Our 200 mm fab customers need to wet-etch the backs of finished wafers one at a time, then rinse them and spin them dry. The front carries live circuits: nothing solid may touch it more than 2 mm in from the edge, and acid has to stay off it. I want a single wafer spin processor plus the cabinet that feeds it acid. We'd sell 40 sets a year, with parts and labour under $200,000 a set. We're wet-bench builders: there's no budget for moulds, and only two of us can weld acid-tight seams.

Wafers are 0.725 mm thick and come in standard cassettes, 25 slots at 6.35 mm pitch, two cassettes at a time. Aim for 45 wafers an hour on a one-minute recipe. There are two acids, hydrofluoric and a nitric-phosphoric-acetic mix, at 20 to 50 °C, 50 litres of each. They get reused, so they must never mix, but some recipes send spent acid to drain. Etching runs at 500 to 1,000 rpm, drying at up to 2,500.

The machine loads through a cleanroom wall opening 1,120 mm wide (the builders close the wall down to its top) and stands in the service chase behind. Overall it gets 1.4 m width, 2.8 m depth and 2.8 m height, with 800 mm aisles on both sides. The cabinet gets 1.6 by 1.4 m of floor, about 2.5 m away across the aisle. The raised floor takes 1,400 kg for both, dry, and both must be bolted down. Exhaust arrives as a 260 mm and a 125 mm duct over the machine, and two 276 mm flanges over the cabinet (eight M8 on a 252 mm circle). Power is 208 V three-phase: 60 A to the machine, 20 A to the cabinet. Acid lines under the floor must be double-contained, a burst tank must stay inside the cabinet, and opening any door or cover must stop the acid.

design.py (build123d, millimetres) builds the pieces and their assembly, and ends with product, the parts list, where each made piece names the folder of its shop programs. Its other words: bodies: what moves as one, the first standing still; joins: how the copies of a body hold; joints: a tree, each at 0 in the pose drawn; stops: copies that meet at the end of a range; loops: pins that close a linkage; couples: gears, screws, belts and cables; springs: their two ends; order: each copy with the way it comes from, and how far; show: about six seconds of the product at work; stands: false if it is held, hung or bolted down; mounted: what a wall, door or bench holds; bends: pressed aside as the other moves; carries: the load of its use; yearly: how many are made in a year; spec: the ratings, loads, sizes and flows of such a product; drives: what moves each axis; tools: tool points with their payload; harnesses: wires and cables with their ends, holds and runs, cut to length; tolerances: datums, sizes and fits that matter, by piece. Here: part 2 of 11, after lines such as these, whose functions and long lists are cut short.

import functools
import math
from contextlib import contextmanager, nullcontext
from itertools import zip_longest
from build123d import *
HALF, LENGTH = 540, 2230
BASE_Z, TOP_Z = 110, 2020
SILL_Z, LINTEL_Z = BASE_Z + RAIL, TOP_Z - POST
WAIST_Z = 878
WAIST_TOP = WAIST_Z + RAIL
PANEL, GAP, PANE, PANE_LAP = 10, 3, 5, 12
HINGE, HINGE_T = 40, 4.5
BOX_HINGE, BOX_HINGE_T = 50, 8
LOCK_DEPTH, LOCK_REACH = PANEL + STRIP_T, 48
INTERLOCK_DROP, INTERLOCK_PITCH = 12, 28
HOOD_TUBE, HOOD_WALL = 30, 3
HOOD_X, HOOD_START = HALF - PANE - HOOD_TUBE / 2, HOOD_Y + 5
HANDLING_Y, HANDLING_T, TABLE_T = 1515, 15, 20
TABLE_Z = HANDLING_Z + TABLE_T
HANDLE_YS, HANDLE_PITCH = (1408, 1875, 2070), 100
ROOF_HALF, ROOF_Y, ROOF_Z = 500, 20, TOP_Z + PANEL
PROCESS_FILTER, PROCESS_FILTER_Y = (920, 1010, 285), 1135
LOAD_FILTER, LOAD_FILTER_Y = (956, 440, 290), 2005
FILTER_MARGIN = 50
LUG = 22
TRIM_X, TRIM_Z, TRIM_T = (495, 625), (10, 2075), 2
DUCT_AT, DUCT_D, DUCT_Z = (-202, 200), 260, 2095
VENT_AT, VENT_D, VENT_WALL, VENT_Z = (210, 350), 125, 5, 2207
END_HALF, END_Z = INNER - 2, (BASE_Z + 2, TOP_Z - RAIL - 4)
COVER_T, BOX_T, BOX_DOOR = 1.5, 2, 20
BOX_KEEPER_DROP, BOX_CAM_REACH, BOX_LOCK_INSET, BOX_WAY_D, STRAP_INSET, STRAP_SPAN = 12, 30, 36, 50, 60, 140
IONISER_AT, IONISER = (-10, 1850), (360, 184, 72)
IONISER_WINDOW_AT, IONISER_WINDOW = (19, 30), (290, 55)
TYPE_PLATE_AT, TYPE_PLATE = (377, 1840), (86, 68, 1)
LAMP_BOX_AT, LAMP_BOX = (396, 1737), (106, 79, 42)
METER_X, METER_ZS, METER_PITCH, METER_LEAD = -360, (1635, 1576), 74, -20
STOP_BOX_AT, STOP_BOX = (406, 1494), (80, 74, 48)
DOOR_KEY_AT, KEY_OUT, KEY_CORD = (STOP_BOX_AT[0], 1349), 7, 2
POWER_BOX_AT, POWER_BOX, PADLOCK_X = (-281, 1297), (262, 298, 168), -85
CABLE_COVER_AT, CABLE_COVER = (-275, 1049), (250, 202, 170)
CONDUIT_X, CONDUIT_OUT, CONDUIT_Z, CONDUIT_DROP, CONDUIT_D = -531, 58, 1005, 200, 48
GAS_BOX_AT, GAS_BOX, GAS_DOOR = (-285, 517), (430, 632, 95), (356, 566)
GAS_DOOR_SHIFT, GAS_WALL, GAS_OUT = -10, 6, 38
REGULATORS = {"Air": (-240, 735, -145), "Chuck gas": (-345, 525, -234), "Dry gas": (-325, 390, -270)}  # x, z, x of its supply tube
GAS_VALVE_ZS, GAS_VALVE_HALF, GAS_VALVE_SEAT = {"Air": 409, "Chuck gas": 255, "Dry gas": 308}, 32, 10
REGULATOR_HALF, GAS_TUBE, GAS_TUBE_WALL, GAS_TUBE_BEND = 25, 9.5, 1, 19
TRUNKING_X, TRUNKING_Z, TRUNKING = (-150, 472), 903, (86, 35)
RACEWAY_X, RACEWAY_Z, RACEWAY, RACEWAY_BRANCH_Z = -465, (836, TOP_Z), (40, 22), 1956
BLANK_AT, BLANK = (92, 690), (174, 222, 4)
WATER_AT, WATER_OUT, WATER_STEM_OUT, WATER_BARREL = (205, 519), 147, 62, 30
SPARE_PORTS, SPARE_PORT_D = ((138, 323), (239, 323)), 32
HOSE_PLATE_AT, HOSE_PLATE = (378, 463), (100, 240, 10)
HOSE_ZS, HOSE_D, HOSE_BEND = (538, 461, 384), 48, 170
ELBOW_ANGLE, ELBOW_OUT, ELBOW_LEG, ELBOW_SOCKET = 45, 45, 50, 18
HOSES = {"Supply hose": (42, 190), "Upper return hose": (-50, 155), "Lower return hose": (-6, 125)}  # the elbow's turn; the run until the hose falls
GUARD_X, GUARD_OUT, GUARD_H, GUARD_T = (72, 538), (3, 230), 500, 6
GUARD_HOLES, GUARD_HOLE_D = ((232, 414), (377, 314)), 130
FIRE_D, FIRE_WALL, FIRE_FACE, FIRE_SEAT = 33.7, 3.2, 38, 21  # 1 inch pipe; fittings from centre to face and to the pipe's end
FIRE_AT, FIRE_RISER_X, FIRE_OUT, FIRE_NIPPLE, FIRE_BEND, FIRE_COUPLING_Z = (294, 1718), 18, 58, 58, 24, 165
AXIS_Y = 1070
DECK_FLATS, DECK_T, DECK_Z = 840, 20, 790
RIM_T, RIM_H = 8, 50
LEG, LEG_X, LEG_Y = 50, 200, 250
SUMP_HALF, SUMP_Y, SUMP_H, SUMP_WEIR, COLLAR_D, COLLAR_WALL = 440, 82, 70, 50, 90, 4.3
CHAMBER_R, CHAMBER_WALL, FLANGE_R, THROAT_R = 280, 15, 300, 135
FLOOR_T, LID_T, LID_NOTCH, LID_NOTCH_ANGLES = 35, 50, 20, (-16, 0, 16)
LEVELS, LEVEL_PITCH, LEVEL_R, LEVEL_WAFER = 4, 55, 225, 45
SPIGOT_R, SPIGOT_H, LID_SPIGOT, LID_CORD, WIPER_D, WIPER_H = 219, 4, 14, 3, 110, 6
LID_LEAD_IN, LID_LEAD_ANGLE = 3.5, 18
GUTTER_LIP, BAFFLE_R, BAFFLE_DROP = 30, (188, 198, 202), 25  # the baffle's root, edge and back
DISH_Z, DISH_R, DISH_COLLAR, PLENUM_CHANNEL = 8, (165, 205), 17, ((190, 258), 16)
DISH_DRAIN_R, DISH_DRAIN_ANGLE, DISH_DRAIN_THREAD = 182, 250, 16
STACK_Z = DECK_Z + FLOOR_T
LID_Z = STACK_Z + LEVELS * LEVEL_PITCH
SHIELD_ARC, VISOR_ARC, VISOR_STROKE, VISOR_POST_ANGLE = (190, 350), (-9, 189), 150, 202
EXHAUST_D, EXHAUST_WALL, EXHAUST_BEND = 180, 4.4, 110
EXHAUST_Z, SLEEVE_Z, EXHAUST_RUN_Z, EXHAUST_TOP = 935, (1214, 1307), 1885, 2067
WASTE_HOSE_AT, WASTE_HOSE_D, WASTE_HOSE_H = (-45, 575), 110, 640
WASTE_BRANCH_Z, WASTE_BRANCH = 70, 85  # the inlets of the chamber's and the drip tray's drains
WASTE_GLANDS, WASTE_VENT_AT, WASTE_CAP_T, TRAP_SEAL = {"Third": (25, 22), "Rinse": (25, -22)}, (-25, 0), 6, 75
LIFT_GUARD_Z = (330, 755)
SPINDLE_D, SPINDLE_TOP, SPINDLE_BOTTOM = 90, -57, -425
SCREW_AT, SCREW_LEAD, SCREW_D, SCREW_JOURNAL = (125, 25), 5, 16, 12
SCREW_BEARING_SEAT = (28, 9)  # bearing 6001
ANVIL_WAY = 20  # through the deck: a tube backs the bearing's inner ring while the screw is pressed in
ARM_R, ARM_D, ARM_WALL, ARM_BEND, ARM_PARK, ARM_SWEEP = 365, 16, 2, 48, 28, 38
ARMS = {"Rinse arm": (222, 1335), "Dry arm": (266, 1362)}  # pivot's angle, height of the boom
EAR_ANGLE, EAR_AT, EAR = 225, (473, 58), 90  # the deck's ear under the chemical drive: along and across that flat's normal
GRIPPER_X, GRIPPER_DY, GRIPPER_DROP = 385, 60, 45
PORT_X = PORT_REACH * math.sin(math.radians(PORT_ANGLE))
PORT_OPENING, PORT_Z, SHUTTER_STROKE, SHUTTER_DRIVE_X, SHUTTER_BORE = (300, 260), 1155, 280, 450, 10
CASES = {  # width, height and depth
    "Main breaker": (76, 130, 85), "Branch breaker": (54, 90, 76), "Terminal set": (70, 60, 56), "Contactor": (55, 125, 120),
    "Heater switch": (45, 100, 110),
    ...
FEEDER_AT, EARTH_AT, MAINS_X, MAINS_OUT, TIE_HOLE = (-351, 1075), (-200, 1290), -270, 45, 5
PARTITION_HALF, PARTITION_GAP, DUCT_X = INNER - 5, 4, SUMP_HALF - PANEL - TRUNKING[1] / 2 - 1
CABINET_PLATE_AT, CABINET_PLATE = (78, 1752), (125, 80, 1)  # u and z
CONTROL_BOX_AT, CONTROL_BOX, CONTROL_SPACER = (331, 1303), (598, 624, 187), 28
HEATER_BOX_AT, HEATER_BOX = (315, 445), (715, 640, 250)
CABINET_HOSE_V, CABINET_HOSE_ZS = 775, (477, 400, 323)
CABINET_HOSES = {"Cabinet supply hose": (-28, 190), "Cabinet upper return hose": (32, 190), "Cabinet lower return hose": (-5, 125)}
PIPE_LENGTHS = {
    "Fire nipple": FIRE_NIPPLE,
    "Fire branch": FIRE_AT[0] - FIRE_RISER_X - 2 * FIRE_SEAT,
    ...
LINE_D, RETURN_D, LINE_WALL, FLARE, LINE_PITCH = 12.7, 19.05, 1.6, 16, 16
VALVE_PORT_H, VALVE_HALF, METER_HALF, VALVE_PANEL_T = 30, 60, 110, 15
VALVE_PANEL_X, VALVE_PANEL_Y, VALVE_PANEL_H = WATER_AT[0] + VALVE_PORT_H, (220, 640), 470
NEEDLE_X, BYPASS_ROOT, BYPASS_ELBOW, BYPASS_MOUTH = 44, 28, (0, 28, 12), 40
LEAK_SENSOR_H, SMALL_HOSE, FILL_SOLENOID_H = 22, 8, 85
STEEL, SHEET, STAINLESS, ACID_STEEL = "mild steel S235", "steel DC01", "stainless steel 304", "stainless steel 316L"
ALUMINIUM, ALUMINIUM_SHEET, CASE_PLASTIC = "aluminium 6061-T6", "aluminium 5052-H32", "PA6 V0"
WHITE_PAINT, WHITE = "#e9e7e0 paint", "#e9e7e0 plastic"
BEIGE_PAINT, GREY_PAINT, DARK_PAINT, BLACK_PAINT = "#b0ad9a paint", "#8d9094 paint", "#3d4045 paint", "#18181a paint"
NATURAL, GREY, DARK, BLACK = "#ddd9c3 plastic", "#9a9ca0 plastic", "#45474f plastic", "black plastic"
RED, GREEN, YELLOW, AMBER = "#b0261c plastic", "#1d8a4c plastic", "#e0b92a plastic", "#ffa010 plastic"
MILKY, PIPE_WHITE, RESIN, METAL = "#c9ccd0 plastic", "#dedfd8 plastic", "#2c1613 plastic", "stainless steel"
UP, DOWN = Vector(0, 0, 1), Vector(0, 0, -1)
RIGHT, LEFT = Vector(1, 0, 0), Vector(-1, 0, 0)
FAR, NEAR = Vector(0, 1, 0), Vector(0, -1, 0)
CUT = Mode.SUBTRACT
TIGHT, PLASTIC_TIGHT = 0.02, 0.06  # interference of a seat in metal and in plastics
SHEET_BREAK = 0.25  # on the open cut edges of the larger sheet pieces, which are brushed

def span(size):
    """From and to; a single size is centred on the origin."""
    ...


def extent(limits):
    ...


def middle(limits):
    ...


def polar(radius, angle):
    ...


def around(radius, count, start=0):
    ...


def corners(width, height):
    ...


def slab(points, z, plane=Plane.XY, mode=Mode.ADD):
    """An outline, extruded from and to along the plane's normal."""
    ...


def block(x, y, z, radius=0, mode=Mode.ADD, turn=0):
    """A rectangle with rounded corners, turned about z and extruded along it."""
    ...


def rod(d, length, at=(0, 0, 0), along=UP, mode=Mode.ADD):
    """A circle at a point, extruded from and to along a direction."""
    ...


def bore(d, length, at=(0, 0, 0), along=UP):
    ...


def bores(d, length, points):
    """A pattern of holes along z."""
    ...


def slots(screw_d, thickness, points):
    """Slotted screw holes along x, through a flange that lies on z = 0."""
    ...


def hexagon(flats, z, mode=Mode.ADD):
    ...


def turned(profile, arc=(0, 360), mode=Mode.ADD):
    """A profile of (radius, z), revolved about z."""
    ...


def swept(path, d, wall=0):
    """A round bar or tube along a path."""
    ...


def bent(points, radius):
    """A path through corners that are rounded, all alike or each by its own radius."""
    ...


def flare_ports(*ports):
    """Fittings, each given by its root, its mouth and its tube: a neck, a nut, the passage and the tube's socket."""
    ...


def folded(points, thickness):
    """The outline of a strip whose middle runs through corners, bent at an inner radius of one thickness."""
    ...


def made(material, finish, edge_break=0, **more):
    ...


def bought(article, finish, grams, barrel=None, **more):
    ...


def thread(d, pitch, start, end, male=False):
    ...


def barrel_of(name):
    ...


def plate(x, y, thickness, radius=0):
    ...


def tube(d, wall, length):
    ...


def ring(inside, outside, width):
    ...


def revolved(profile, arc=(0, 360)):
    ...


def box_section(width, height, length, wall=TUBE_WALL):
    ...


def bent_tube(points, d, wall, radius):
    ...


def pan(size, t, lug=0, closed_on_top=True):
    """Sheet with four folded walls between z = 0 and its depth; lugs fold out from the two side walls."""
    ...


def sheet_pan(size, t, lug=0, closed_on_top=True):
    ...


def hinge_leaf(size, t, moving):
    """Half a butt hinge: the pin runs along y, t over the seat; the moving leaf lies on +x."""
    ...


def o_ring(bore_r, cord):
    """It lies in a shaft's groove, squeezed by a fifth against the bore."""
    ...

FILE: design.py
@made("PVC", WHITE)
def make_cable_port_cover():
    return revolved([(0, 0), (42, 0), (42, 6, 3), (0, 6)])


DOOR_HINGE = "butt hinge 40 x 40, chromed zinc"
DOOR_LOCK = "quarter-turn lock M22 with square insert and cam"


@bought(DOOR_HINGE, "chrome", 25, material="zinc")
def make_hinge_frame_leaf():
    return hinge_leaf(HINGE, HINGE_T, False)


@bought(DOOR_HINGE, "chrome", 22, material="zinc")
def make_hinge_door_leaf():
    return hinge_leaf(HINGE, HINGE_T, True)


@bought(DOOR_LOCK, "chrome", 30, (22, 1.5, LOCK_DEPTH), material="zinc")
def make_lock_housing():
    with BuildPart() as piece:
        turned([(0, 0), (16, 0), (16, 2), (12, 5), (0, 5)])
        barrel_of("Lock housing")
        bore(10.1, (-LOCK_DEPTH, 0))
        bore(17, (-3, 5))
    return piece.part


@bought(DOOR_LOCK, "chrome", 32, material=STEEL)
def make_lock_cam():
    """Its ramps draw the door onto the stop strips, and the lift door onto the partition's seal."""
    face, ramp = -LOCK_DEPTH, 3
    with BuildPart() as piece:
        block(18, (-10, LOCK_REACH), (face - 4, face), 5)
        for hand in (1, -1):
            slab([(2 * hand, face), (9 * hand, face - ramp), (9 * hand, face)], (-LOCK_REACH, -12), Plane.XZ, CUT)
        slab([(LOCK_REACH - 7, face), (LOCK_REACH, face - ramp), (LOCK_REACH, face)], 18, Plane.YZ, CUT)
        rod(10, (-LOCK_DEPTH, -3))
        block(7, 7, (-3, 4))
    return piece.part


@bought(DOOR_LOCK, "chrome", 40, material=STEEL)
def make_box_cam():
    """Its long neck reaches through a folded door, behind the keeper in the box; its ramps draw the door onto the seal."""
    depth = BOX_DOOR + GAP + BOX_KEEPER_DROP
    with BuildPart() as piece:
        block((-7, BOX_CAM_REACH), 14, (-depth - 3, -depth), 5)
        for hand in (1, -1):
            slab([(2 * hand, -depth), (7 * hand, -depth - 2), (7 * hand, -depth)], (7, BOX_CAM_REACH), Plane.YZ, CUT)
        slab([(BOX_CAM_REACH - 5, -depth), (BOX_CAM_REACH, -depth - 2), (BOX_CAM_REACH, -depth)], 14, Plane.XZ, CUT)
        rod(13, (-depth, -LOCK_DEPTH))
        rod(10, (-LOCK_DEPTH, -3))
        block(7, 7, (-3, 4))
    return piece.part


def handle_socket():
    """The boss that sits on a lock's square."""
    rod(16, (-2.9, 6))
    block(7, 7, (-3, 4), mode=CUT)


@bought("coded magnet for a door interlock", WHITE, 15)
def make_interlock_magnet():
    return plate(INTERLOCK_PITCH + 12, 20, 13, 2)


@bought("coded magnetic safety switch 24 V, two channels, in a PVC case", WHITE, 40)
def make_interlock_switch():
    return plate(INTERLOCK_PITCH + 12, 18, 24, 2)


@bought("round coded magnetic safety switch 24 V, two channels, on an M8 stud", WHITE, 35, (8, 1, 8))
def make_door_switch():
    with BuildPart() as piece:
        hexagon(19, (0, 6))
        rod(18, (6, 24))
        barrel_of("Door switch")
    return piece.part


@bought("weld-on bow handle, centres 100", METAL, 70, material=STAINLESS)
def make_roof_handle():
    x, rise = HANDLE_PITCH / 2, 28
    return bent_tube([(-x, 0, 0), (-x, 0, rise), (x, 0, rise), (x, 0, 0)], 10, 0, 10)


# ======== Panels, load hood and roof

@made("PVC", WHITE)
def make_end_panel():
    """x and y are the product's x and z."""
    with BuildPart() as piece:
        block(2 * END_HALF, END_Z, (-PANEL, 0))
        bores(SPARE_PORT_D, (-PANEL, 0), SPARE_PORTS)
        bores(HOSE_D, (-PANEL, 0), [(HOSE_PLATE_AT[0], z) for z in HOSE_ZS])
        bores(32, (-PANEL, 0), [IONISER_AT, LAMP_BOX_AT, STOP_BOX_AT])  # cable ways
        bores(12, (-PANEL, 0), [(METER_X + x, z) for z in METER_ZS for x in (0, METER_LEAD)])
        bores(50, (-PANEL, 0), [FEEDER_AT, (GAS_BOX_AT[0] + GAS_BOX[0] / 4, GAS_BOX_AT[1])])
    return piece.part


@made("PVC", WHITE)
def make_front_panel():
    width, height = PORT_OPENING
    with BuildPart() as piece:
        block(2 * HALF, (BASE_Z, TOP_Z), (-PANEL, 0))
        for x in (PORT_X, -PORT_X):
            block((x - width / 2, x + width / 2), (PORT_Z - height / 2, PORT_Z + height / 2), (-PANEL, 0), 10, CUT)
    return piece.part


@made("PVC", WHITE)
def make_roof():
    with BuildPart() as piece:
        block(2 * ROOF_HALF, (ROOF_Y, LENGTH), (0, PANEL))
        for (width, length, _), y in ((PROCESS_FILTER, PROCESS_FILTER_Y), (LOAD_FILTER, LOAD_FILTER_Y)):
            block(width - 2 * FILTER_MARGIN, [y + v for v in span(length - 2 * FILTER_MARGIN)], (0, PANEL), 10, CUT)
        bore(EXHAUST_D + 2, (0, PANEL), DUCT_AT)
        bore(VENT_D - 2 * VENT_WALL, (0, PANEL), VENT_AT)
    return piece.part


@made(STAINLESS, METAL)
def make_hood_rail():
    return box_section(HOOD_TUBE, HOOD_TUBE, LENGTH - HOOD_START, HOOD_WALL)


@made(STAINLESS, METAL)
def make_hood_post():
    return box_section(HOOD_TUBE, HOOD_TUBE, TOP_Z - TABLE_Z - 2 * HOOD_TUBE, HOOD_WALL)


@made(STAINLESS, METAL)
def make_hood_beam():
    return box_section(HOOD_TUBE, HOOD_TUBE, 2 * (HALF - PANE - HOOD_TUBE), HOOD_WALL)


@made("PVC", "blue clear")
def make_hood_pane():
    return plate((0, LENGTH - HOOD_START), (1, TOP_Z - TABLE_Z - 2), PANE)


@made(STAINLESS, METAL, edge_break=SHEET_BREAK)
def make_wall_trim():
    return plate(extent(TRIM_X), (0, extent(TRIM_Z)), TRIM_T, 2)


def fan_inlets(size):
    """Centres and diameter of a filter unit's two fans."""
    return [(x, 0) for x in span(size[0] / 2)], min(size[1] - 160, 340)


def filter_housing(size):
    centres, d = fan_inlets(size)
    with BuildPart() as piece:
        pan(size, COVER_T, LUG - 2)
        bores(d, (size[2] - COVER_T, size[2]), centres)
    return piece.part


def filter_fixings(size):
    return diagonal(size[0] - 54, size[1] - 160)


def filter_module(size):
    width, length, height = size[0] - 2 * FILTER_MARGIN, size[1] - 2 * FILTER_MARGIN, size[2] - 5
    centres, d = fan_inlets(size)
    with BuildPart() as piece:
        block(width + 70, length + 70, (0, 3))
        slots(6, 3, filter_fixings(size))
        block(width + 20, length + 20, (0, height))
        for guard_ring in range(d, 80, -50):
            for centre in centres:
                bore(guard_ring, (height - 15, height), centre)
                rod(guard_ring - 40, (height - 15, height), centre)
    return piece.part


@made(STAINLESS, "chrome", edge_break=SHEET_BREAK)
def make_process_filter_housing():
    return filter_housing(PROCESS_FILTER)


@made(STAINLESS, "chrome", edge_break=SHEET_BREAK)
def make_load_filter_housing():
    return filter_housing(LOAD_FILTER)


@bought("fan filter module, ULPA, 208 V 320 W", "aluminium", 26000)
def make_process_filter_module():
    return filter_module(PROCESS_FILTER)


@bought("fan filter module, ULPA, 208 V 160 W", "aluminium", 14000)
def make_load_filter_module():
    return filter_module(LOAD_FILTER)


@bought("duct reducer 260 to 180 with a band clamp at each end", METAL, 900, material=STAINLESS)
def make_duct_reducer():
    """z = 0 is the seat of the duct."""
    small, large, neck, band, t = EXHAUST_D / 2, DUCT_D / 2, EXHAUST_TOP - DUCT_Z, 24, 1.5
    with BuildPart() as piece:
        inside = [(small, neck - 25), (small, neck), (large, 0), (large, band)]
        turned(inside + [(large + t, band), (large + t, -t), (small + t, neck - t), (small + t, neck - 25)])
        block((-large - 14, -large - 0.5), 24, (6, band - 4))
    return piece.part


@bought("glass-fibre duct bend 260, 45 degrees", RESIN, 2600, material="PP-GF30")
def make_process_duct():  # the building's ducts end a little above the machine
    radius, angle, straight = 380, 45, 30
    lead = radius * math.tan(math.radians(angle / 2))
    x, z = polar(lead + 5, 90 + angle)
    return bent_tube([(0, 0, 0), (0, 0, straight + lead), (x, 0, straight + lead + z)], DUCT_D, 5, radius)


@made("PVC", GREY)
def make_vent_collar():
    return tube(VENT_D, VENT_WALL, VENT_Z - ROOF_Z)


@bought("duct band clamp 125 x 44", METAL, 180, material=STAINLESS)
def make_vent_band():
    return ring(VENT_D, VENT_D + 3, 44)


@bought("glass-fibre duct 125 with test port", RESIN, 900, material="PP-GF30")
def make_vent_duct():
    height, port = 200, (0, 0, 80)
    with BuildPart() as piece:
        rod(VENT_D, (0, height))
        rod(60, (0, VENT_D / 2 + 6), port, RIGHT)
        rod(44, (0, VENT_D / 2 + 42), port, RIGHT)
        bore(VENT_D - 2 * VENT_WALL, (0, height))
    return piece.part


@bought("touch screen 15 inch, 24 V 30 W", DARK, 3800)
def make_touch_screen():
    with BuildPart() as piece:
        block(390, 310, (0, 45), 10)
        block(305, 230, (43, 45), mode=CUT)
    return piece.part


# ======== Service end

@made(ALUMINIUM_SHEET, WHITE_PAINT, edge_break=SHEET_BREAK)
def make_ioniser_cover():
    (x, y), (width, height) = IONISER_WINDOW_AT, IONISER_WINDOW
    with BuildPart() as piece:
        pan(IONISER, COVER_T, LUG)
        block([x + v for v in span(width)], [y + v for v in span(height)], (IONISER[2] - COVER_T, IONISER[2]), 8, CUT)
    return piece.part


@bought("ioniser controller 24 V 20 W", "#c4c6c4 paint", 1100)
def make_ioniser_controller():
    face = IONISER[2] - 6
    with BuildPart() as piece:
        block((-135, 170), (-10, 70), (0, face))
        block((-135, 170), (-28, 86), (0, 2))
        for x, y, d, rise in ((-99, 36, 7, 7), (-85, 36, 7, 7), (-40, 37, 9, 7), (-97, 15, 4, 1), (-68, 15, 4, 1), (-39, 15, 4, 1)):
            rod(d, (face, face + rise), (x, y))
    return piece.part


@made(ALUMINIUM_SHEET, BLACK_PAINT)
def make_type_plate():
    return plate(*TYPE_PLATE, 2)


@made(ALUMINIUM_SHEET, "aluminium")
def make_cabinet_plate():
    return plate(*CABINET_PLATE, 2)


@bought("surface enclosure 106 x 79 x 42", "#b4b6b6 plastic", 110, material="ABS")
def make_lamp_box():
    width, height, depth = LAMP_BOX
    with BuildPart() as piece:
        block(width, height, (0, depth), 6)
        fillet(piece.edges().group_by(Axis.Z)[-1], 3)
        block(width - 30, height - 6, (0, depth - 6), 3, CUT)
    return piece.part


ANNUNCIATOR = "annunciator lamp 80 x 40, 24 V 2 W"


def annunciator(name):
    """Its lens stands in a bezel."""
    with BuildPart() as piece:
        block(82, 41, (0, 6), 1)
        block(74, 33, (3, 6), mode=CUT)
        block(72, 31, (3, 6.5))
        barrel_of(name)
    return piece.part


@bought(f"{ANNUNCIATOR}, amber", AMBER, 48, (22, 1.5, 25))
def make_amber_annunciator():
    return annunciator("Amber annunciator")


@bought(f"{ANNUNCIATOR}, white", WHITE, 48, (22, 1.5, 25))
def make_white_annunciator():
    return annunciator("White annunciator")


@bought("edgewise exhaust pressure meter 0 to 500 Pa with switch, 24 V", BLACK, 90)
def make_exhaust_meter():
    with BuildPart() as piece:
        block(88, 28, (0, 4), 2)
        slab([(-28, 4), (28, 4), (28, 9), (0, 16, 90), (-28, 9)], 20, Plane.XZ)
        for x in range(-20, 21, 8):
            block((x - 0.4, x + 0.4), (1, 7), (10, 16), mode=CUT)
    return piece.part


@bought("key switch 16 mm, 24 V, with key", BLACK, 35, (16, 1, 30))
def make_key_switch():
    with BuildPart() as piece:
        block(23, 23, (0, 6), 1)
        rod(16, (6, 11))
        slab([(-4, 11), (4, 11), (11, 22, 3), (9, 36, 5), (-9, 36, 5), (-11, 22, 3)], 2, Plane.YZ)
        barrel_of("Key switch")
    return piece.part


@made(ALUMINIUM_SHEET, WHITE_PAINT)
def make_stop_box():
    return sheet_pan(STOP_BOX, COVER_T, LUG - 4)


@bought("emergency-off mushroom button 22 mm, two break contacts", RED, 70, (22, 1.5, 35))
def make_stop_button():
    with BuildPart() as piece:
        turned([(0, 0), (15, 0), (15, 16), (11, 16), (11, 26), (19, 26), (19, 40, 6), (7, 41), (7, 43), (0, 43)])
        barrel_of("Stop button")
    return piece.part


@bought("guard ring for a 22 mm emergency button", "#dcc070 plastic", 20)
def make_stop_guard():
    with BuildPart() as piece:
        turned([(11.2, 0), (31, 0), (32, 36), (29.5, 36), (28.5, 2), (11.2, 2)])
        block((-40, -20), 22, (14, 36), mode=CUT)
    return piece.part


@bought("ring nut M22 x 1.5", BLACK, 3, threads=[thread(22, 1.5, (0, 0, 0), (0, 0, 6))])
def make_ring_nut_22():
    return ring(22, 29, 6)


@bought("square socket key 7 for quarter-turn locks", "blackened steel", 45, material="zinc")
def make_door_key():
    with BuildPart() as piece:
        block(54, 32, 6, 15)
        block(43, 21, 6, 10, CUT)
        rod(9, (13, 64), along=NEAR)
        rod(12, (62, 72), along=NEAR)
    return piece.part


@bought("nylon cord 2 with a crimped sleeve", BLACK, 2, material="cord")
def make_key_cord():
    """It runs round the stop box and through the key's bow."""
    x, eye, weave = (STOP_BOX[0] + KEY_CORD) / 2 + 0.3, 9.4, 4.3
    low, high = (STOP_BOX_AT[1] - DOOR_KEY_AT[1] + y for y in span(STOP_BOX[1] + KEY_CORD + 0.1))
    corner, bow = Vector(-x, low), Vector(-3, eye, weave)
    sleeve, along = (corner + bow) / 2, (bow - corner).normalized()
    with BuildPart() as piece:
        swept(bent([sleeve + along, bow, (3, eye, -weave), (x, low), (x, high), (-x, high), corner, sleeve - along], 1.3), KEY_CORD)
        rod(3.5, 10, sleeve, along)
    return piece.part


@made(SHEET, BEIGE_PAINT, edge_break=SHEET_BREAK)
def make_power_box():
    with BuildPart() as piece:
        pan(POWER_BOX, BOX_T, closed_on_top=False)
        for x in (FEEDER_AT[0], MAINS_X):
            bore(BOX_WAY_D, (0, POWER_BOX[1]), (x - POWER_BOX_AT[0], 0, MAINS_OUT), NEAR)
    return piece.part


@made(SHEET, BEIGE_PAINT, edge_break=SHEET_BREAK)
def make_power_box_door():
    return sheet_pan((*POWER_BOX[:2], BOX_DOOR), BOX_T)


INSIDE_HINGE, INSIDE_PIN = "concealed weld-on hinge, 100 degrees", 8  # the pin lies this far inside the door's face and edge


@bought(INSIDE_HINGE, "zinc steel", 45, material=STEEL)
def make_inside_hinge_arm():
    """The pin runs along y through the origin; the door spreads toward +x."""
    wall = BOX_T - INSIDE_PIN
    with BuildPart() as piece:
        slab([(0, 2), (26, 2), (26, -28), (wall + 4, -28), (wall + 4, -45), (wall, -45), (wall, -24), (22, -24), (22, -2), (0, -2)], 16, Plane.XZ)
        rod(8, 16, along=FAR)
        rod(4, 36, along=FAR)
    return piece.part


@bought(INSIDE_HINGE, "zinc steel", 20, material=STEEL)
def make_inside_hinge_lug():
    face = INSIDE_PIN - BOX_T
    with BuildPart() as piece:
        block((-3.5, 16), 36, (-3.5, face))
        block((-4, 16), 16.2, (-4, face - 1.5), mode=CUT)
        bore(4.1, 36, along=FAR)
    return piece.part


@bought("L-handle for a quarter-turn lock, with padlock", GREY, 120, material="zinc")
def make_padlock_handle():
    with BuildPart() as piece:
        block(36, 40, (0.5, 8), 2)
        bore(33, (0, 5.5))
        block(16, (-26, 16), (8, 28), 4)
        swept(bent([(-7, -52, 20), (-7, -22, 20), (7, -22, 20), (7, -52, 20)], 6), 4)
        block(30, (-76, -48), (13, 27), 3)
        block(12, (-100, -75), (19, 21), 4)
        handle_socket()
    return piece.part


def box_seal(size):
    """It runs round the rim of a steel box, which lies at z = 0; the door's edge presses it from 4 to 3."""
    width, height, _ = size
    with BuildPart() as piece:
        block(width, height, (0, GAP + 1), 1)
        block(width - 2 * BOX_T, height - 2 * BOX_T, (-6, 0))
        block(width - 4 * BOX_T, height - 4 * BOX_T, (-6, GAP + 1), mode=CUT)
        block(width - 2 * BOX_T, height - 2 * BOX_T, (GAP / 2, GAP + 1), mode=CUT)  # the door's edge swings in over this step
    return piece.part


@bought("self-adhesive EPDM foam edge seal, 1.1 m", "black rubber", 15, material="foam")
def make_power_box_seal():
    return box_seal(POWER_BOX)


@bought("self-adhesive EPDM foam edge seal, 2.4 m", "black rubber", 35, material="foam")
def make_control_box_seal():
    return box_seal(CONTROL_BOX)


@bought("self-adhesive EPDM foam edge seal, 2.7 m", "black rubber", 40, material="foam")
def make_heater_box_seal():
    return box_seal(HEATER_BOX)


@bought("open grommet for a 50 hole in 2 mm sheet", "black rubber", 5, material="rubber")
def make_grommet():
    r = BOX_WAY_D / 2
    return revolved([(r - 5, 2, 1), (r + 3, 2, 1), (r + 3, 0), (r, 0), (r, -BOX_T), (r + 1.5, -BOX_T), (r - 1, -BOX_T - 3), (r - 5, -BOX_T - 3, 1)])


@bought("main breaker and isolator with lockable toggle, terminal covers and a 24 V shunt trip, three poles, 208 V 60 A", DARK, 1200)
def make_main_breaker():
    face = CASES["Main breaker"][2]
    with BuildPart() as piece:
        add(rack_unit(*CASES["Main breaker"]))
        block(14, (4, 16), (face, face + 20), 2)
    return piece.part

@made(SHEET, WHITE_PAINT)
def make_cable_cover():
    with BuildPart() as piece:
        pan(CABLE_COVER, BOX_T, LUG)
        # Open toward the power box
        block(2 * CABLE_COVER[0], (CABLE_COVER[1] / 2 - 2 * BOX_T, CABLE_COVER[1]), (0, CABLE_COVER[2]), mode=CUT)
    return piece.part


CONDUIT_REACH = CABLE_COVER_AT[0] - CABLE_COVER[0] / 2 - CONDUIT_X


@bought("conduit body LB 1 1/2 with nipple and clamp connector", GREY_PAINT, 900, (48, 2, 14), material="aluminium A380")
def make_conduit_body():
    """The nipple runs along z from the box's wall; the outlet points to -y."""
    axis = (0, 0, CONDUIT_REACH)
    with BuildPart() as piece:
        block(64, (45 - CONDUIT_DROP, 36), (CONDUIT_REACH - 32, CONDUIT_REACH + 30), 28)
        fillet(piece.edges().group_by(Axis.Z)[-1], 6)
        rod(58, (0, CONDUIT_REACH - 30))
        rod(58, (100, CONDUIT_DROP), axis, NEAR)
        barrel_of("Conduit body")
        block(54, (50 - CONDUIT_DROP, 31), (CONDUIT_REACH + 28, CONDUIT_REACH + 32), 24)  # its cover
        for y in (20, 62 - CONDUIT_DROP):
            rod(9, (CONDUIT_REACH + 32, CONDUIT_REACH + 35), (0, y))
        bore(40, (-14, CONDUIT_REACH + 22))
        bore(38, (0, CONDUIT_DROP), axis, NEAR)
        bore(CONDUIT_D, (CONDUIT_DROP - 25, CONDUIT_DROP), axis, NEAR)
    return piece.part


@bought("toothed bonding lock nut 1 1/2 for conduit", "zinc steel", 25, material=STEEL, threads=[thread(48, 2, (0, 0, 0), (0, 0, 6))])
def make_ring_nut_48():
    return ring(48, 60, 6)


@bought("liquid-tight flexible conduit 1 1/2", GREY, 1100, material="PVC")
def make_flexible_conduit():
    """It falls to the floor past the side of the gas box."""
    drop, bow, rib_pitch = CONDUIT_Z - CONDUIT_DROP + 25, 30, 18
    path = bent([(0, 0, 0), (0, 0, -70), (0, bow, -230), (0, bow, 250 - drop), (16, -25, 50 - drop), (16, -25, -drop)], 300)
    with BuildPart() as piece:
        swept(path, CONDUIT_D - 3, 3)
        for at, width in [(0, 25), *((s, rib_pitch - 6) for s in range(34, drop - rib_pitch, rib_pitch))]:
            share = at / path.length
            add(Plane(path @ share, z_dir=path % share) * ring(CONDUIT_D - 6, CONDUIT_D, width))
    return piece.part


def gas_box_shell(size, opening, shift):
    """Front and sides, bent hot; the door shuts into the opening."""
    width, height, depth = size
    x, z = (width - GAS_WALL) / 2, depth - GAS_WALL / 2
    with BuildPart() as piece:
        slab(folded([(-x, 0), (-x, z), (x, z), (x, 0)], GAS_WALL), height, Plane.XZ)
        block([shift + v for v in span(opening[0] + 2)], opening[1] + 2, (depth - GAS_WALL, depth), 1, CUT)
    return piece.part


def gas_box_end(size, tube_xs=()):
    x, z = size[0] / 2 - GAS_WALL, size[2] - GAS_WALL
    with BuildPart() as piece:
        slab([(-x, 0), (x, 0), (x, z, GAS_WALL), (-x, z, GAS_WALL)], GAS_WALL)
        for tube_x in tube_xs:
            bore(GAS_TUBE + 4.5, GAS_WALL, (tube_x, GAS_OUT))
    return piece.part


def gas_box_back(size):
    with BuildPart() as piece:
        block(size[0] - 2 * GAS_WALL, size[1] - 2 * GAS_WALL, (0, PANEL))
        bore(50, (0, PANEL), (size[0] / 4, 0))
    return piece.part


def gas_box_door(opening):
    pull_x = 40 - opening[0] / 2
    with BuildPart() as piece:
        block(*opening, (-PANE, 0), 1)
        block((pull_x - 12, pull_x + 12), 116, (-PANE, 0), 11, CUT)
    return piece.part


@made("PP", WHITE)
def make_gas_box_shell():
    return gas_box_shell(GAS_BOX, GAS_DOOR, GAS_DOOR_SHIFT)


@made("PP", WHITE)
def make_gas_box_top():
    return gas_box_end(GAS_BOX)


@made("PP", WHITE)
def make_gas_box_bottom():
    return gas_box_end(GAS_BOX, [tube_x - GAS_BOX_AT[0] for _, _, tube_x in REGULATORS.values()])


@made("PP", WHITE)
def make_gas_box_back():
    return gas_box_back(GAS_BOX)


@made("PVC", "blue clear")
def make_gas_box_door():
    return gas_box_door(GAS_DOOR)


PLASTIC_HINGE = "detent hinge 50 x 50, black polyamide"


@bought(PLASTIC_HINGE, BLACK, 16, material="PA6-GF30")
def make_black_hinge_box_leaf():
    return hinge_leaf(BOX_HINGE, BOX_HINGE_T, False)


@bought(PLASTIC_HINGE, BLACK, 14, material="PA6-GF30")
def make_black_hinge_door_leaf():
    return hinge_leaf(BOX_HINGE, BOX_HINGE_T, True)


@bought("pressure regulator 0 to 0.7 MPa with gauge, bracket and 3/8 compression fittings", METAL, 520, material=ACID_STEEL)
def make_regulator():
    """Its bracket lies on z = 0; the ports run along x."""
    axis = (0, 0, GAS_OUT - PANEL)
    with BuildPart() as piece:
        block(76, (14, 40), (0, 2), 3)
        block(40, (22, 25), (0, 44))
        rod(38, (-20, 22), axis, FAR)
        rod(50, (15, 22), axis, FAR)
        rod(24, (22, 34), axis, FAR)
        slab([(x, z + axis[2]) for x, z in around(17, 12)], (-62, -32), Plane.XZ)
        rod(18, (-32, -20), axis, FAR)
        rod(17, 2 * REGULATOR_HALF + 10, axis, RIGHT)
        rod(44, (40, 68))
        bore(39, (66, 68))
        for angle in range(-45, 226, 27):
            block((14, 18), 0.8, (65.6, 66), mode=CUT, turn=angle)
        block((-4, 13), 1.2, (66, 67), turn=60)
        rod(5, (66, 67.5))
        for along in (RIGHT, LEFT):
            bore(GAS_TUBE, (REGULATOR_HALF - 5, REGULATOR_HALF + 5), axis, along)
        bore(6, 2 * REGULATOR_HALF, axis, RIGHT)
    return piece.part


@bought("shut-off ball valve with wing handle, stand-off and 3/8 compression fittings", "blackened steel", 160, (10, 1.5, 9), material=ACID_STEEL)
def make_gas_valve():
    """Its stand-off rises from z = 0; the passage runs along y, as does the handle when it is open."""
    height = GAS_OUT - PANEL
    axis = (0, 0, height)
    with BuildPart() as piece:
        rod(16, (0, height + 20))
        block(22, 30, (height - 11, height + 11), 2)
        rod(13, 2 * GAS_VALVE_HALF, axis, FAR)
        slab([(-4, -26, 3), (4, -26, 3), (9, 0, 12), (4, 26, 3), (-4, 26, 3), (-9, 0, 12)], (height + 20, height + 34))
        barrel_of("Gas valve")
        for along in (FAR, NEAR):
            rod(18, (GAS_VALVE_HALF - 13, GAS_VALVE_HALF), axis, along)
        bore(GAS_TUBE, (GAS_VALVE_HALF - GAS_VALVE_SEAT, GAS_VALVE_HALF), axis, FAR)
        bore(6, 2 * GAS_VALVE_HALF, axis, FAR)
    return piece.part


def gas_tube_corners(name):
    x, z, tube_x = REGULATORS[name]
    return [(REGULATOR_HALF - 5, 0, 0), (tube_x - x, 0, 0), (tube_x - x, GAS_VALVE_ZS[name] + GAS_VALVE_HALF - GAS_VALVE_SEAT - z, 0)]


def supply_tube(name):
    return bent_tube(gas_tube_corners(name), GAS_TUBE, GAS_TUBE_WALL, GAS_TUBE_BEND)


@made(ACID_STEEL, METAL)
def make_air_tube():
    return supply_tube("Air")


@made(ACID_STEEL, METAL)
def make_chuck_gas_tube():
    return supply_tube("Chuck gas")


@made(ACID_STEEL, METAL)
def make_dry_gas_tube():
    return supply_tube("Dry gas")


def trunking_section(section):
    """Outside and inside of cable trunking with its lid on, in y and z; its back lies on z = 0, and a seam runs under the lid."""
    half, depth, wall = section[0] / 2, section[1], 2.5
    flank = [(half, 0), (half, depth - 9), (half - 1, depth - 9), (half - 1, depth - 8), (half, depth - 8), (half, depth)]
    return [[*side, *((-y, z) for y, z in side[::-1])] for side in (flank, [(half - wall, 2 * wall), (half - wall, depth - wall)])]


def trunking(section, length):
    outer, inner = trunking_section(section)
    with BuildPart() as piece:
        slab(outer, (0, length), Plane.YZ)
        slab(inner, (0, length), Plane.YZ, CUT)
    return piece.part


@made("PVC", WHITE)
def make_trunking():
    return trunking(TRUNKING, extent(TRUNKING_X))


@made("PVC", WHITE)
def make_raceway():
    return trunking(RACEWAY, extent(RACEWAY_Z))


@made("PVC", WHITE)
def make_raceway_branch():
    return trunking(RACEWAY, IONISER_AT[0] - IONISER[0] / 2 - LUG - 2 - RACEWAY_X - RACEWAY[0] / 2)


@made("PP", "#cfc2ac plastic")
def make_blanking_plate():
    with BuildPart() as piece:
        block(*BLANK[:2], (0, BLANK[2]), 3)
        bores(8, (0, BLANK[2]), [polar(74, 22.5 + 45 * k) for k in (1, 3, 4, 5, 7)])
    return piece.part


WATER_VALVE = "PVDF ball valve DN15 with bulkhead and 1/2 flare elbow"


@bought(WATER_VALVE, WHITE, 380, (27, 2, WATER_BARREL), material="PVDF")
def make_water_valve():
    with BuildPart() as piece:
        turned([(0, 0), (31, 0), (31, 6), (17, 8), (17, 22), (25, 22), (25, 44), (21, 44), (21, 80), (25, 80), (25, 102),
                (14, 104), (14, 122), (11, 122), (11, WATER_OUT + 11, 6), (0, WATER_OUT + 11)])
        barrel_of("Water valve")
        rod(20, (0, 30), (0, 0, WATER_STEM_OUT), FAR)
        rod(19, (0, 26), (0, 0, WATER_OUT), NEAR)
        rod(27, (24, 46), (0, 0, WATER_OUT), NEAR)
        bore(10, (-WATER_BARREL, WATER_OUT + 4))
        bore(LINE_D, (-WATER_BARREL, FLARE - WATER_BARREL))
        bore(9, (0, 46), (0, 0, WATER_OUT), NEAR)
        bore(LINE_D, (24, 46), (0, 0, WATER_OUT), NEAR)
        bore(18.1, 18.1, (0, 0, WATER_STEM_OUT), FAR)
        bore(10.1, (0, 30), (0, 0, WATER_STEM_OUT), FAR)
    return piece.part


@bought(WATER_VALVE, BLACK, 30, material="PVDF")
def make_water_valve_handle():
    with BuildPart() as piece:
        rod(18, 18, along=FAR)
        rod(10, (0, 32), along=FAR)
        slab([(-12, -28, 6), (12, -28, 6), (9, 56, 5), (-9, 56, 5)], (-46, -30.5), Plane.XZ)
        bore(9, 20)
    return piece.part


@made("PFA", MILKY)
def make_water_tube():
    return tube(LINE_D, LINE_WALL, WATER_AT[1] - 24)


@made("PVC", "#dcdcc8 plastic")
def make_hose_plate():
    with BuildPart() as piece:
        block(*HOSE_PLATE[:2], (0, HOSE_PLATE[2]), 4)
        bores(HOSE_D + 0.1, (0, HOSE_PLATE[2]), [(0, z - HOSE_PLATE_AT[1]) for z in HOSE_ZS])
    return piece.part


def elbow_outlet(turn):
    outward, downward = polar(1, ELBOW_ANGLE)
    return Vector(*polar(downward, turn - 90), outward)


@bought("PVC union elbow 48, 45 degrees, solvent sockets", DARK, 190, material="PVC")
def make_hose_elbow():
    """Its spigot enters the wall at z = 0; its socket leans toward -y."""
    bend, d = UP * ELBOW_OUT, HOSE_D + 10
    with BuildPart() as piece:
        swept(bent([(0, 0, 0), bend, bend + elbow_outlet(0) * ELBOW_LEG], d / 2 + 2), d, 9)
        turned([(HOSE_D / 2 - 4, -PANEL), (HOSE_D / 2, -PANEL), (HOSE_D / 2, 0), (34, 0), (34, 18, 3), (HOSE_D / 2 - 4, 18)])
        bore(HOSE_D + 0.1, (ELBOW_LEG - ELBOW_SOCKET, ELBOW_LEG + 1), bend, elbow_outlet(0))
    return piece.part


def hose_corners(name):
    """The knee and the foot of a containment hose, from the middle of its elbow's bend; it falls along -y to the floor."""
    hoses, heights = (HOSES, HOSE_ZS) if name in HOSES else (CABINET_HOSES, CABINET_HOSE_ZS)
    turn, run = hoses[name]
    knee = elbow_outlet(turn) * run
    return knee, Vector(knee.X, -heights[list(hoses).index(name)], knee.Z)


def containment_hose(name):
    knee, foot = hose_corners(name)
    return bent_tube([knee.normalized() * (ELBOW_LEG - ELBOW_SOCKET), knee, foot], HOSE_D, 4, HOSE_BEND)


@bought("containment hose 48 x 4, 580 long", MILKY, 420, material="PVC")
def make_supply_hose():
    return containment_hose("Supply hose")


@bought("containment hose 48 x 4, 490 long", MILKY, 350, material="PVC")
def make_upper_return_hose():
    return containment_hose("Upper return hose")


@bought("containment hose 48 x 4, 380 long", MILKY, 270, material="PVC")
def make_lower_return_hose():
    return containment_hose("Lower return hose")


@made("acrylic", "clear")
def make_hose_guard():
    x, y = (extent(GUARD_X) - GUARD_T) / 2, extent(GUARD_OUT) - GUARD_T / 2
    with BuildPart() as piece:
        slab(folded([(-x, 0), (-x, -y), (x, -y), (x, 0)], GUARD_T), (0, GUARD_H))
        for hole_x, z in GUARD_HOLES:
            bore(GUARD_HOLE_D, 2 * GUARD_T, (hole_x - middle(GUARD_X), -y, z), FAR)
    return piece.part


def pipe_threads(*ways):
    return [thread(FIRE_D, 2.2, way * FIRE_SEAT, way * FIRE_FACE) for way in ways]


def pipe_fitting(*ways):
    """A malleable iron fitting with a beaded socket along each way."""
    with BuildPart() as piece:
        Sphere(22.5, rotation=(90, 0, 0))
        for way in ways:
            rod(43, (0, FIRE_FACE), along=way)
            rod(49, (FIRE_FACE - 8, FIRE_FACE), along=way)
        Sphere(15, rotation=(90, 0, 0), mode=CUT)
        for way in ways:
            bore(FIRE_D - 2 * FIRE_WALL, (0, FIRE_FACE), along=way)
            bore(FIRE_D, (FIRE_SEAT, FIRE_FACE), along=way)
    return piece.part


@bought("malleable iron elbow 1 NPT", BLACK_PAINT, 280, material="cast iron", threads=pipe_threads(UP, RIGHT))
def make_pipe_elbow():
    with BuildPart() as piece:
        swept(bent([UP * FIRE_FACE, (0, 0, 0), RIGHT * FIRE_FACE], FIRE_BEND), 43, 8)
        for way in (UP, RIGHT):
            rod(49, (FIRE_FACE - 8, FIRE_FACE), along=way)
            bore(FIRE_D, (FIRE_SEAT, FIRE_FACE), along=way)
    return piece.part


@bought("malleable iron tee 1 NPT", BLACK_PAINT, 400, material="cast iron", threads=pipe_threads(UP, RIGHT, LEFT))
def make_pipe_tee():
    return pipe_fitting(UP, RIGHT, LEFT)


@bought("bulkhead discharge nozzle 1 NPT for carbon dioxide, four orifices", METAL, 340, (48, 2, 20), material=STAINLESS,
        threads=[thread(FIRE_D, 2.2, (0, 0, -22), (0, 0, 12))])
def make_pipe_bulkhead():
    with BuildPart() as piece:
        rod(64, (0, 3))
        hexagon(54, (3, 12))
        barrel_of("Pipe bulkhead")
        turned([(0, -20), (21, -20), (21, -46, 6), (0, -46)])
        bore(FIRE_D, (-22, 12))
        bore(FIRE_D - 2 * FIRE_WALL, (-40, 0))
        for along in (RIGHT, FAR):
            bore(4, 50, DOWN * 34, along)
    return piece.part


@bought("grooved pipe clamp coupling 1 inch", "#a8402a paint", 600, material="ductile iron")
def make_pipe_coupling():
    with BuildPart() as piece:
        rod(60, 44)
        block(104, 24, 28, 6)
        for x in span(80):
            rod(15, 44, (x, 0, 0), FAR)
        bore(FIRE_D, 44)
    return piece.part


def threaded_pipe(name, ends=2):
    """1 NPT at one end or both."""
    length, run = PIPE_LENGTHS[name], FIRE_FACE - FIRE_SEAT + 5
    return made(STEEL, BLACK_PAINT, threads=[thread(FIRE_D, 2.2, UP * z, UP * (z + run), True) for z in (0, length - run)[:ends]])


@threaded_pipe("Fire nipple")
def make_fire_nipple():
    return tube(FIRE_D, FIRE_WALL, PIPE_LENGTHS["Fire nipple"])


@threaded_pipe("Fire branch")
def make_fire_branch():
    return tube(FIRE_D, FIRE_WALL, PIPE_LENGTHS["Fire branch"])


@threaded_pipe("Fire riser", 1)
def make_fire_riser():
    return tube(FIRE_D, FIRE_WALL, PIPE_LENGTHS["Fire riser"])


# ======== Sump, deck and chamber

@made("PVC", GREY)
def make_sump_floor():
    with BuildPart() as piece:
        block(2 * SUMP_HALF, (SUMP_Y - AXIS_Y, HANDLING_Y - AXIS_Y), (0, PANEL))
        for x, y in corners(2 * LEG_X, 2 * LEG_Y):
            block([x + v for v in span(LEG + 8)], [y + v for v in span(LEG + 8)], (0, PANEL), 8, CUT)
        bore(WASTE_HOSE_D + 0.1, (0, PANEL), Vector(WASTE_HOSE_AT) + NEAR * AXIS_Y)
    return piece.part


@made("PVC", GREY)
def make_sump_side():
    return plate((0, HANDLING_Y - PANEL - SUMP_Y), (0, SUMP_H), PANEL)


@made("PVC", GREY)
def make_sump_end():
    """The sump's lowest edge: cable ducts, collars and the partition's holes all lie above it."""
    return plate(2 * (SUMP_HALF - PANEL), (0, SUMP_WEIR), PANEL)


@made("PVC", GREY)
def make_sump_collar():  # keeps a spill off a leg of the deck
    return tube(COLLAR_D, COLLAR_WALL, SUMP_H)


@made("PVC", GREY)
def make_partition():
    """x is the product's x, and y rises from the sump's floor."""
    return plate(2 * PARTITION_HALF, (0, WAIST_TOP - SILL_Z - PANEL), PANEL)


@made("PVC", GREY)
def make_partition_wing():
    """It carries the partition on between sill and waist rail, up to the door's seal."""
    with BuildPart() as piece:
        block((SUMP_HALF, HALF - PANEL - PARTITION_GAP), (0, WAIST_Z - SILL_Z), PANEL)
    return piece.part


@bought("self-adhesive closed-cell EPDM foam strip 10 x 6, 0.73 m", "black rubber", 6, material="foam")
def make_partition_seal():
    """The shut door presses it from 6 to 4."""
    return plate(PANEL, (0, WAIST_Z - SILL_Z), PARTITION_GAP + 2)


@made("PVC", GREY)
def make_valve_panel():
    return plate(extent(VALVE_PANEL_Y), (0, VALVE_PANEL_H), VALVE_PANEL_T)


def dispense_body():
    """A needle in the inlet sets the flow."""
    axis = UP * VALVE_PORT_H
    block(60, 84, (0, 8), 4)
    block(56, 56, (8, 45), 5)
    rod(62, (45, 88))
    rod(24, (88, 102))
    for d, height in ((16, 36), (21, 6), (8, 16), (20, 14)):  # bonnet, lock nut, stem and knob of the needle
        rod(d, (0, height), axis + LEFT * NEEDLE_X)
        axis += UP * height
    flare_ports(*[(UP * VALVE_PORT_H, (x, 0, VALVE_PORT_H), d) for x, d in zip(span(2 * VALVE_HALF), (LINE_D, 8))])


@bought("PFA diaphragm valve, 1/2 or 3/8 flare to 8, air to open, with suck-back and a lockable needle valve Kv 0 to 0.2 in its inlet",
        WHITE, 500, material="PFA")
def make_dispense_valve():
    with BuildPart() as piece:
        dispense_body()
    return piece.part


@bought("PFA 3/2 diaphragm valve, 1/2 flare to 8 and 8, air to dispense, spring to return, with suck-back and a lockable needle valve "
        "Kv 0 to 0.2 in its inlet", WHITE, 560, material="PFA")
def make_acid_valve():
    """What isn't dispensed leaves by the third port, so that tempered acid always stands at the valve."""
    with BuildPart() as piece:
        dispense_body()
        flare_ports(((0, 20, VALVE_PORT_H), (0, VALVE_HALF, VALVE_PORT_H), SMALL_HOSE))
    return piece.part


@bought("ultrasonic flow meter 0.2 to 4 l/min, PFA, 24 V, flare inlet and tube outlet", "#57504e plastic", 220, material="PFA")
def make_flow_meter():
    with BuildPart() as piece:
        rod(42, 150)
        rod(28, (0, METER_HALF))
        rod(LINE_D, (0, METER_HALF + FLARE))
        flare_ports(((0, 0, 0), DOWN * METER_HALF, LINE_D))
        bore(LINE_D - 2 * LINE_WALL, (0, METER_HALF + FLARE))
    return piece.part


@bought("mass flow controller for nitrogen, 300 l/min, 24 V 5 W, 3/8 inlet, 8 mm outlet with filter", METAL, 1100, material=ACID_STEEL)
def make_gas_controller():
    with BuildPart() as piece:
        block(90, 64, (0, 3), 3)
        block(80, 38, (3, 125), 2)
        rod(22, 2 * VALVE_HALF, UP * VALVE_PORT_H, RIGHT)
        bore(6, 2 * VALVE_HALF, UP * VALVE_PORT_H, RIGHT)
    return piece.part


@bought("PVC drain bulkhead M27 with 1/2 inch socket", DARK, 35, (27, 2, 25), material="PVC")
def make_drain_socket():
    with BuildPart() as piece:
        turned([(0, 0), (26, 0), (26, 6, 2), (0, 6)])
        barrel_of("Drain socket")
        bore(LINE_D - 2 * LINE_WALL, (-25, 6))
        bore(LINE_D, (-25, FLARE - 25))
        bore(20, (-4, 6))
    return piece.part


@bought("ribbed PVC waste hose 110 with a glanded and vented cap, and a tailpipe with a bottle trap and two 1/2 inch side inlets",
        "#c99b90 plastic", 1560, material="PVC")
def make_waste_hose():
    """Its tailpipe passes the sump, and goes on into the building's acid drain; rinse water keeps the trap filled."""
    r, floor, top = WASTE_HOSE_D / 2, -SILL_Z - PANEL, WASTE_HOSE_H
    ribs = [point for z in range(WASTE_BRANCH_Z + 28, WASTE_HOSE_H - 40, 24) for point in ((r, z - 8), (r + 6, z), (r, z + 8))]
    dip, cup, bottom = 20, 38, -TRAP_SEAL - 20
    with BuildPart() as piece:
        turned([(r - 2, floor), (r, floor), *ribs, (r, WASTE_HOSE_H), (r - 2, WASTE_HOSE_H), (r - 2, 45), (dip - 2, 25), (dip - 2, -TRAP_SEAL),
                (dip, -TRAP_SEAL), (dip, 22), (r - 2, 41)])
        block(2 * r - 2, 6, (bottom - 10, bottom))
        turned([(0, bottom - 3), (cup, bottom - 3), (cup, 0), (cup - 2, 0), (cup - 2, bottom), (0, bottom)])
        turned([(0, top), (r - 1, top), (r - 1, top - 30), (r + 4, top - 30), (r + 4, top + WASTE_CAP_T, 3), (0, top + WASTE_CAP_T)])
        for at, d in (*((at, RETURN_D) for at in WASTE_GLANDS.values()), (WASTE_VENT_AT, SMALL_HOSE - 2)):
            rod(d + 12, (top, top + WASTE_CAP_T + FLARE), at)
            bore(d, (top, top + WASTE_CAP_T + FLARE), at)
        for along in (FAR, LEFT):
            rod(22, (r - 2, WASTE_BRANCH), UP * WASTE_BRANCH_Z, along)
            bore(LINE_D - 2 * LINE_WALL, (0, WASTE_BRANCH), UP * WASTE_BRANCH_Z, along)
    return piece.part


@made("PVC", DARK)
def make_lift_guard():
    return plate(2 * LEG_X + LEG, extent(LIFT_GUARD_Z), PANE, 5)


EAR_PLANE = Plane.XY.rotated((0, 0, EAR_ANGLE))


def deck_edge(flats, gap):
    """The octagon in the ear's plane, from one side of a gap at the ear round to the other."""
    ends = [(flats / 2, EAR_AT[1] + y) for y in span(gap)]
    return [ends[1], *around(flats / 2 / math.cos(math.pi / 8), 8, 22.5), ends[0]]


@made(ALUMINIUM, GREY_PAINT)
def make_process_deck():
    first, *edge, last = deck_edge(DECK_FLATS, EAR)
    tip = EAR_AT[0] + EAR / 2
    with BuildPart() as piece:
        slab([*((*corner, RIM_T) for corner in (first, *edge, last)), (tip, last[1], 16), (tip, first[1], 16)], (-DECK_T, 0), EAR_PLANE)
        bore(SPINDLE_D + 10, (-DECK_T, 0))
        bore(40, (-DECK_T, 0), polar(DISH_DRAIN_R, DISH_DRAIN_ANGLE))
        bore(SCREW_BEARING_SEAT[0] - TIGHT, (-DECK_T, SCREW_BEARING_SEAT[1] - DECK_T), SCREW_AT)
        bore(ANVIL_WAY, (-DECK_T, 0), SCREW_AT)  # the chamber's floor covers it
        bores(38.1, (-DECK_T, 0), [polar(ARM_R, angle) for angle, _ in ARMS.values()])
        bores(30.1, (-DECK_T, 0), [polar(ARM_R, VISOR_POST_ANGLE), (GRIPPER_X, GRIPPER_DY), (-GRIPPER_X, GRIPPER_DY)])
        bore(30.1, (-DECK_T, 0), EAR_PLANE.from_local_coords(EAR_AT))
    return piece.part


@made("PP", GREY)
def make_deck_rim():
    with BuildPart() as piece:
        slab(folded(deck_edge(DECK_FLATS + RIM_T + 0.2, EAR + 20), RIM_T), RIM_H)
    return piece.part


@made("PP", NATURAL)
def make_chamber_floor():
    """Its neck holds the wiper, and its groove centres the lowest level ring.
    The dish falls away from the spindle to a drain in its bottom; a channel leads the ring plenum into it."""
    neck, seat, groove = SPINDLE_D / 2 + 1, (WIPER_D - PLASTIC_TIGHT) / 2, FLOOR_T - SPIGOT_H - 0.5
    with BuildPart() as piece:
        turned([(neck, WIPER_H), (seat, WIPER_H), (seat, 0), (FLANGE_R, 0), (FLANGE_R, FLOOR_T, 8),
                (LEVEL_R + 1, FLOOR_T), (LEVEL_R + 1, groove), (SPIGOT_R, groove), (SPIGOT_R, FLOOR_T), (DISH_R[1], FLOOR_T),
                (DISH_R[1], DISH_Z, 2), (DISH_R[0], DISH_Z), (neck + 10, DISH_Z + 3), (neck + 10, DISH_COLLAR), (neck, DISH_COLLAR)])
        block(*PLENUM_CHANNEL, (DISH_Z + 4, FLOOR_T), 6, CUT, DISH_DRAIN_ANGLE)
    return piece.part


@bought("FKM lip wiper 90 x 110 x 6", "black rubber", 30, material="rubber FKM")
def make_spindle_wiper():
    lip = SPINDLE_D / 2 - 0.2
    return revolved([(lip + 3, 0), (WIPER_D / 2, 0), (WIPER_D / 2, WIPER_H), (lip, WIPER_H), (lip, WIPER_H - 1)])


@bought("O-ring 520 x 3, FKM", "black rubber", 38, material="rubber FKM")
def make_lid_seal():
    return o_ring(CHAMBER_R - CHAMBER_WALL, LID_CORD)


@made("PP", NATURAL)
def make_chamber_wall():
    """Its mouth leads the lid's O-ring in, to ISO 3601-2."""
    inside, top = CHAMBER_R - CHAMBER_WALL, LID_Z - STACK_Z
    mouth = inside + LID_LEAD_IN * math.tan(math.radians(LID_LEAD_ANGLE))
    return revolved([(inside, 0), (CHAMBER_R, 0), (CHAMBER_R, top), (mouth, top, 0.5), (inside, top - LID_LEAD_IN, 2)])


def level_ceiling():
    """The underside of a ring or of the lid, from the throat outward. Its baffle hangs across the wafer's plane and turns the spray down."""
    root, edge, back = BAFFLE_R
    return [(THROAT_R, GUTTER_LIP - 4), (root, 0), (edge, -BAFFLE_DROP), (back, -BAFFLE_DROP), (back, 0)]
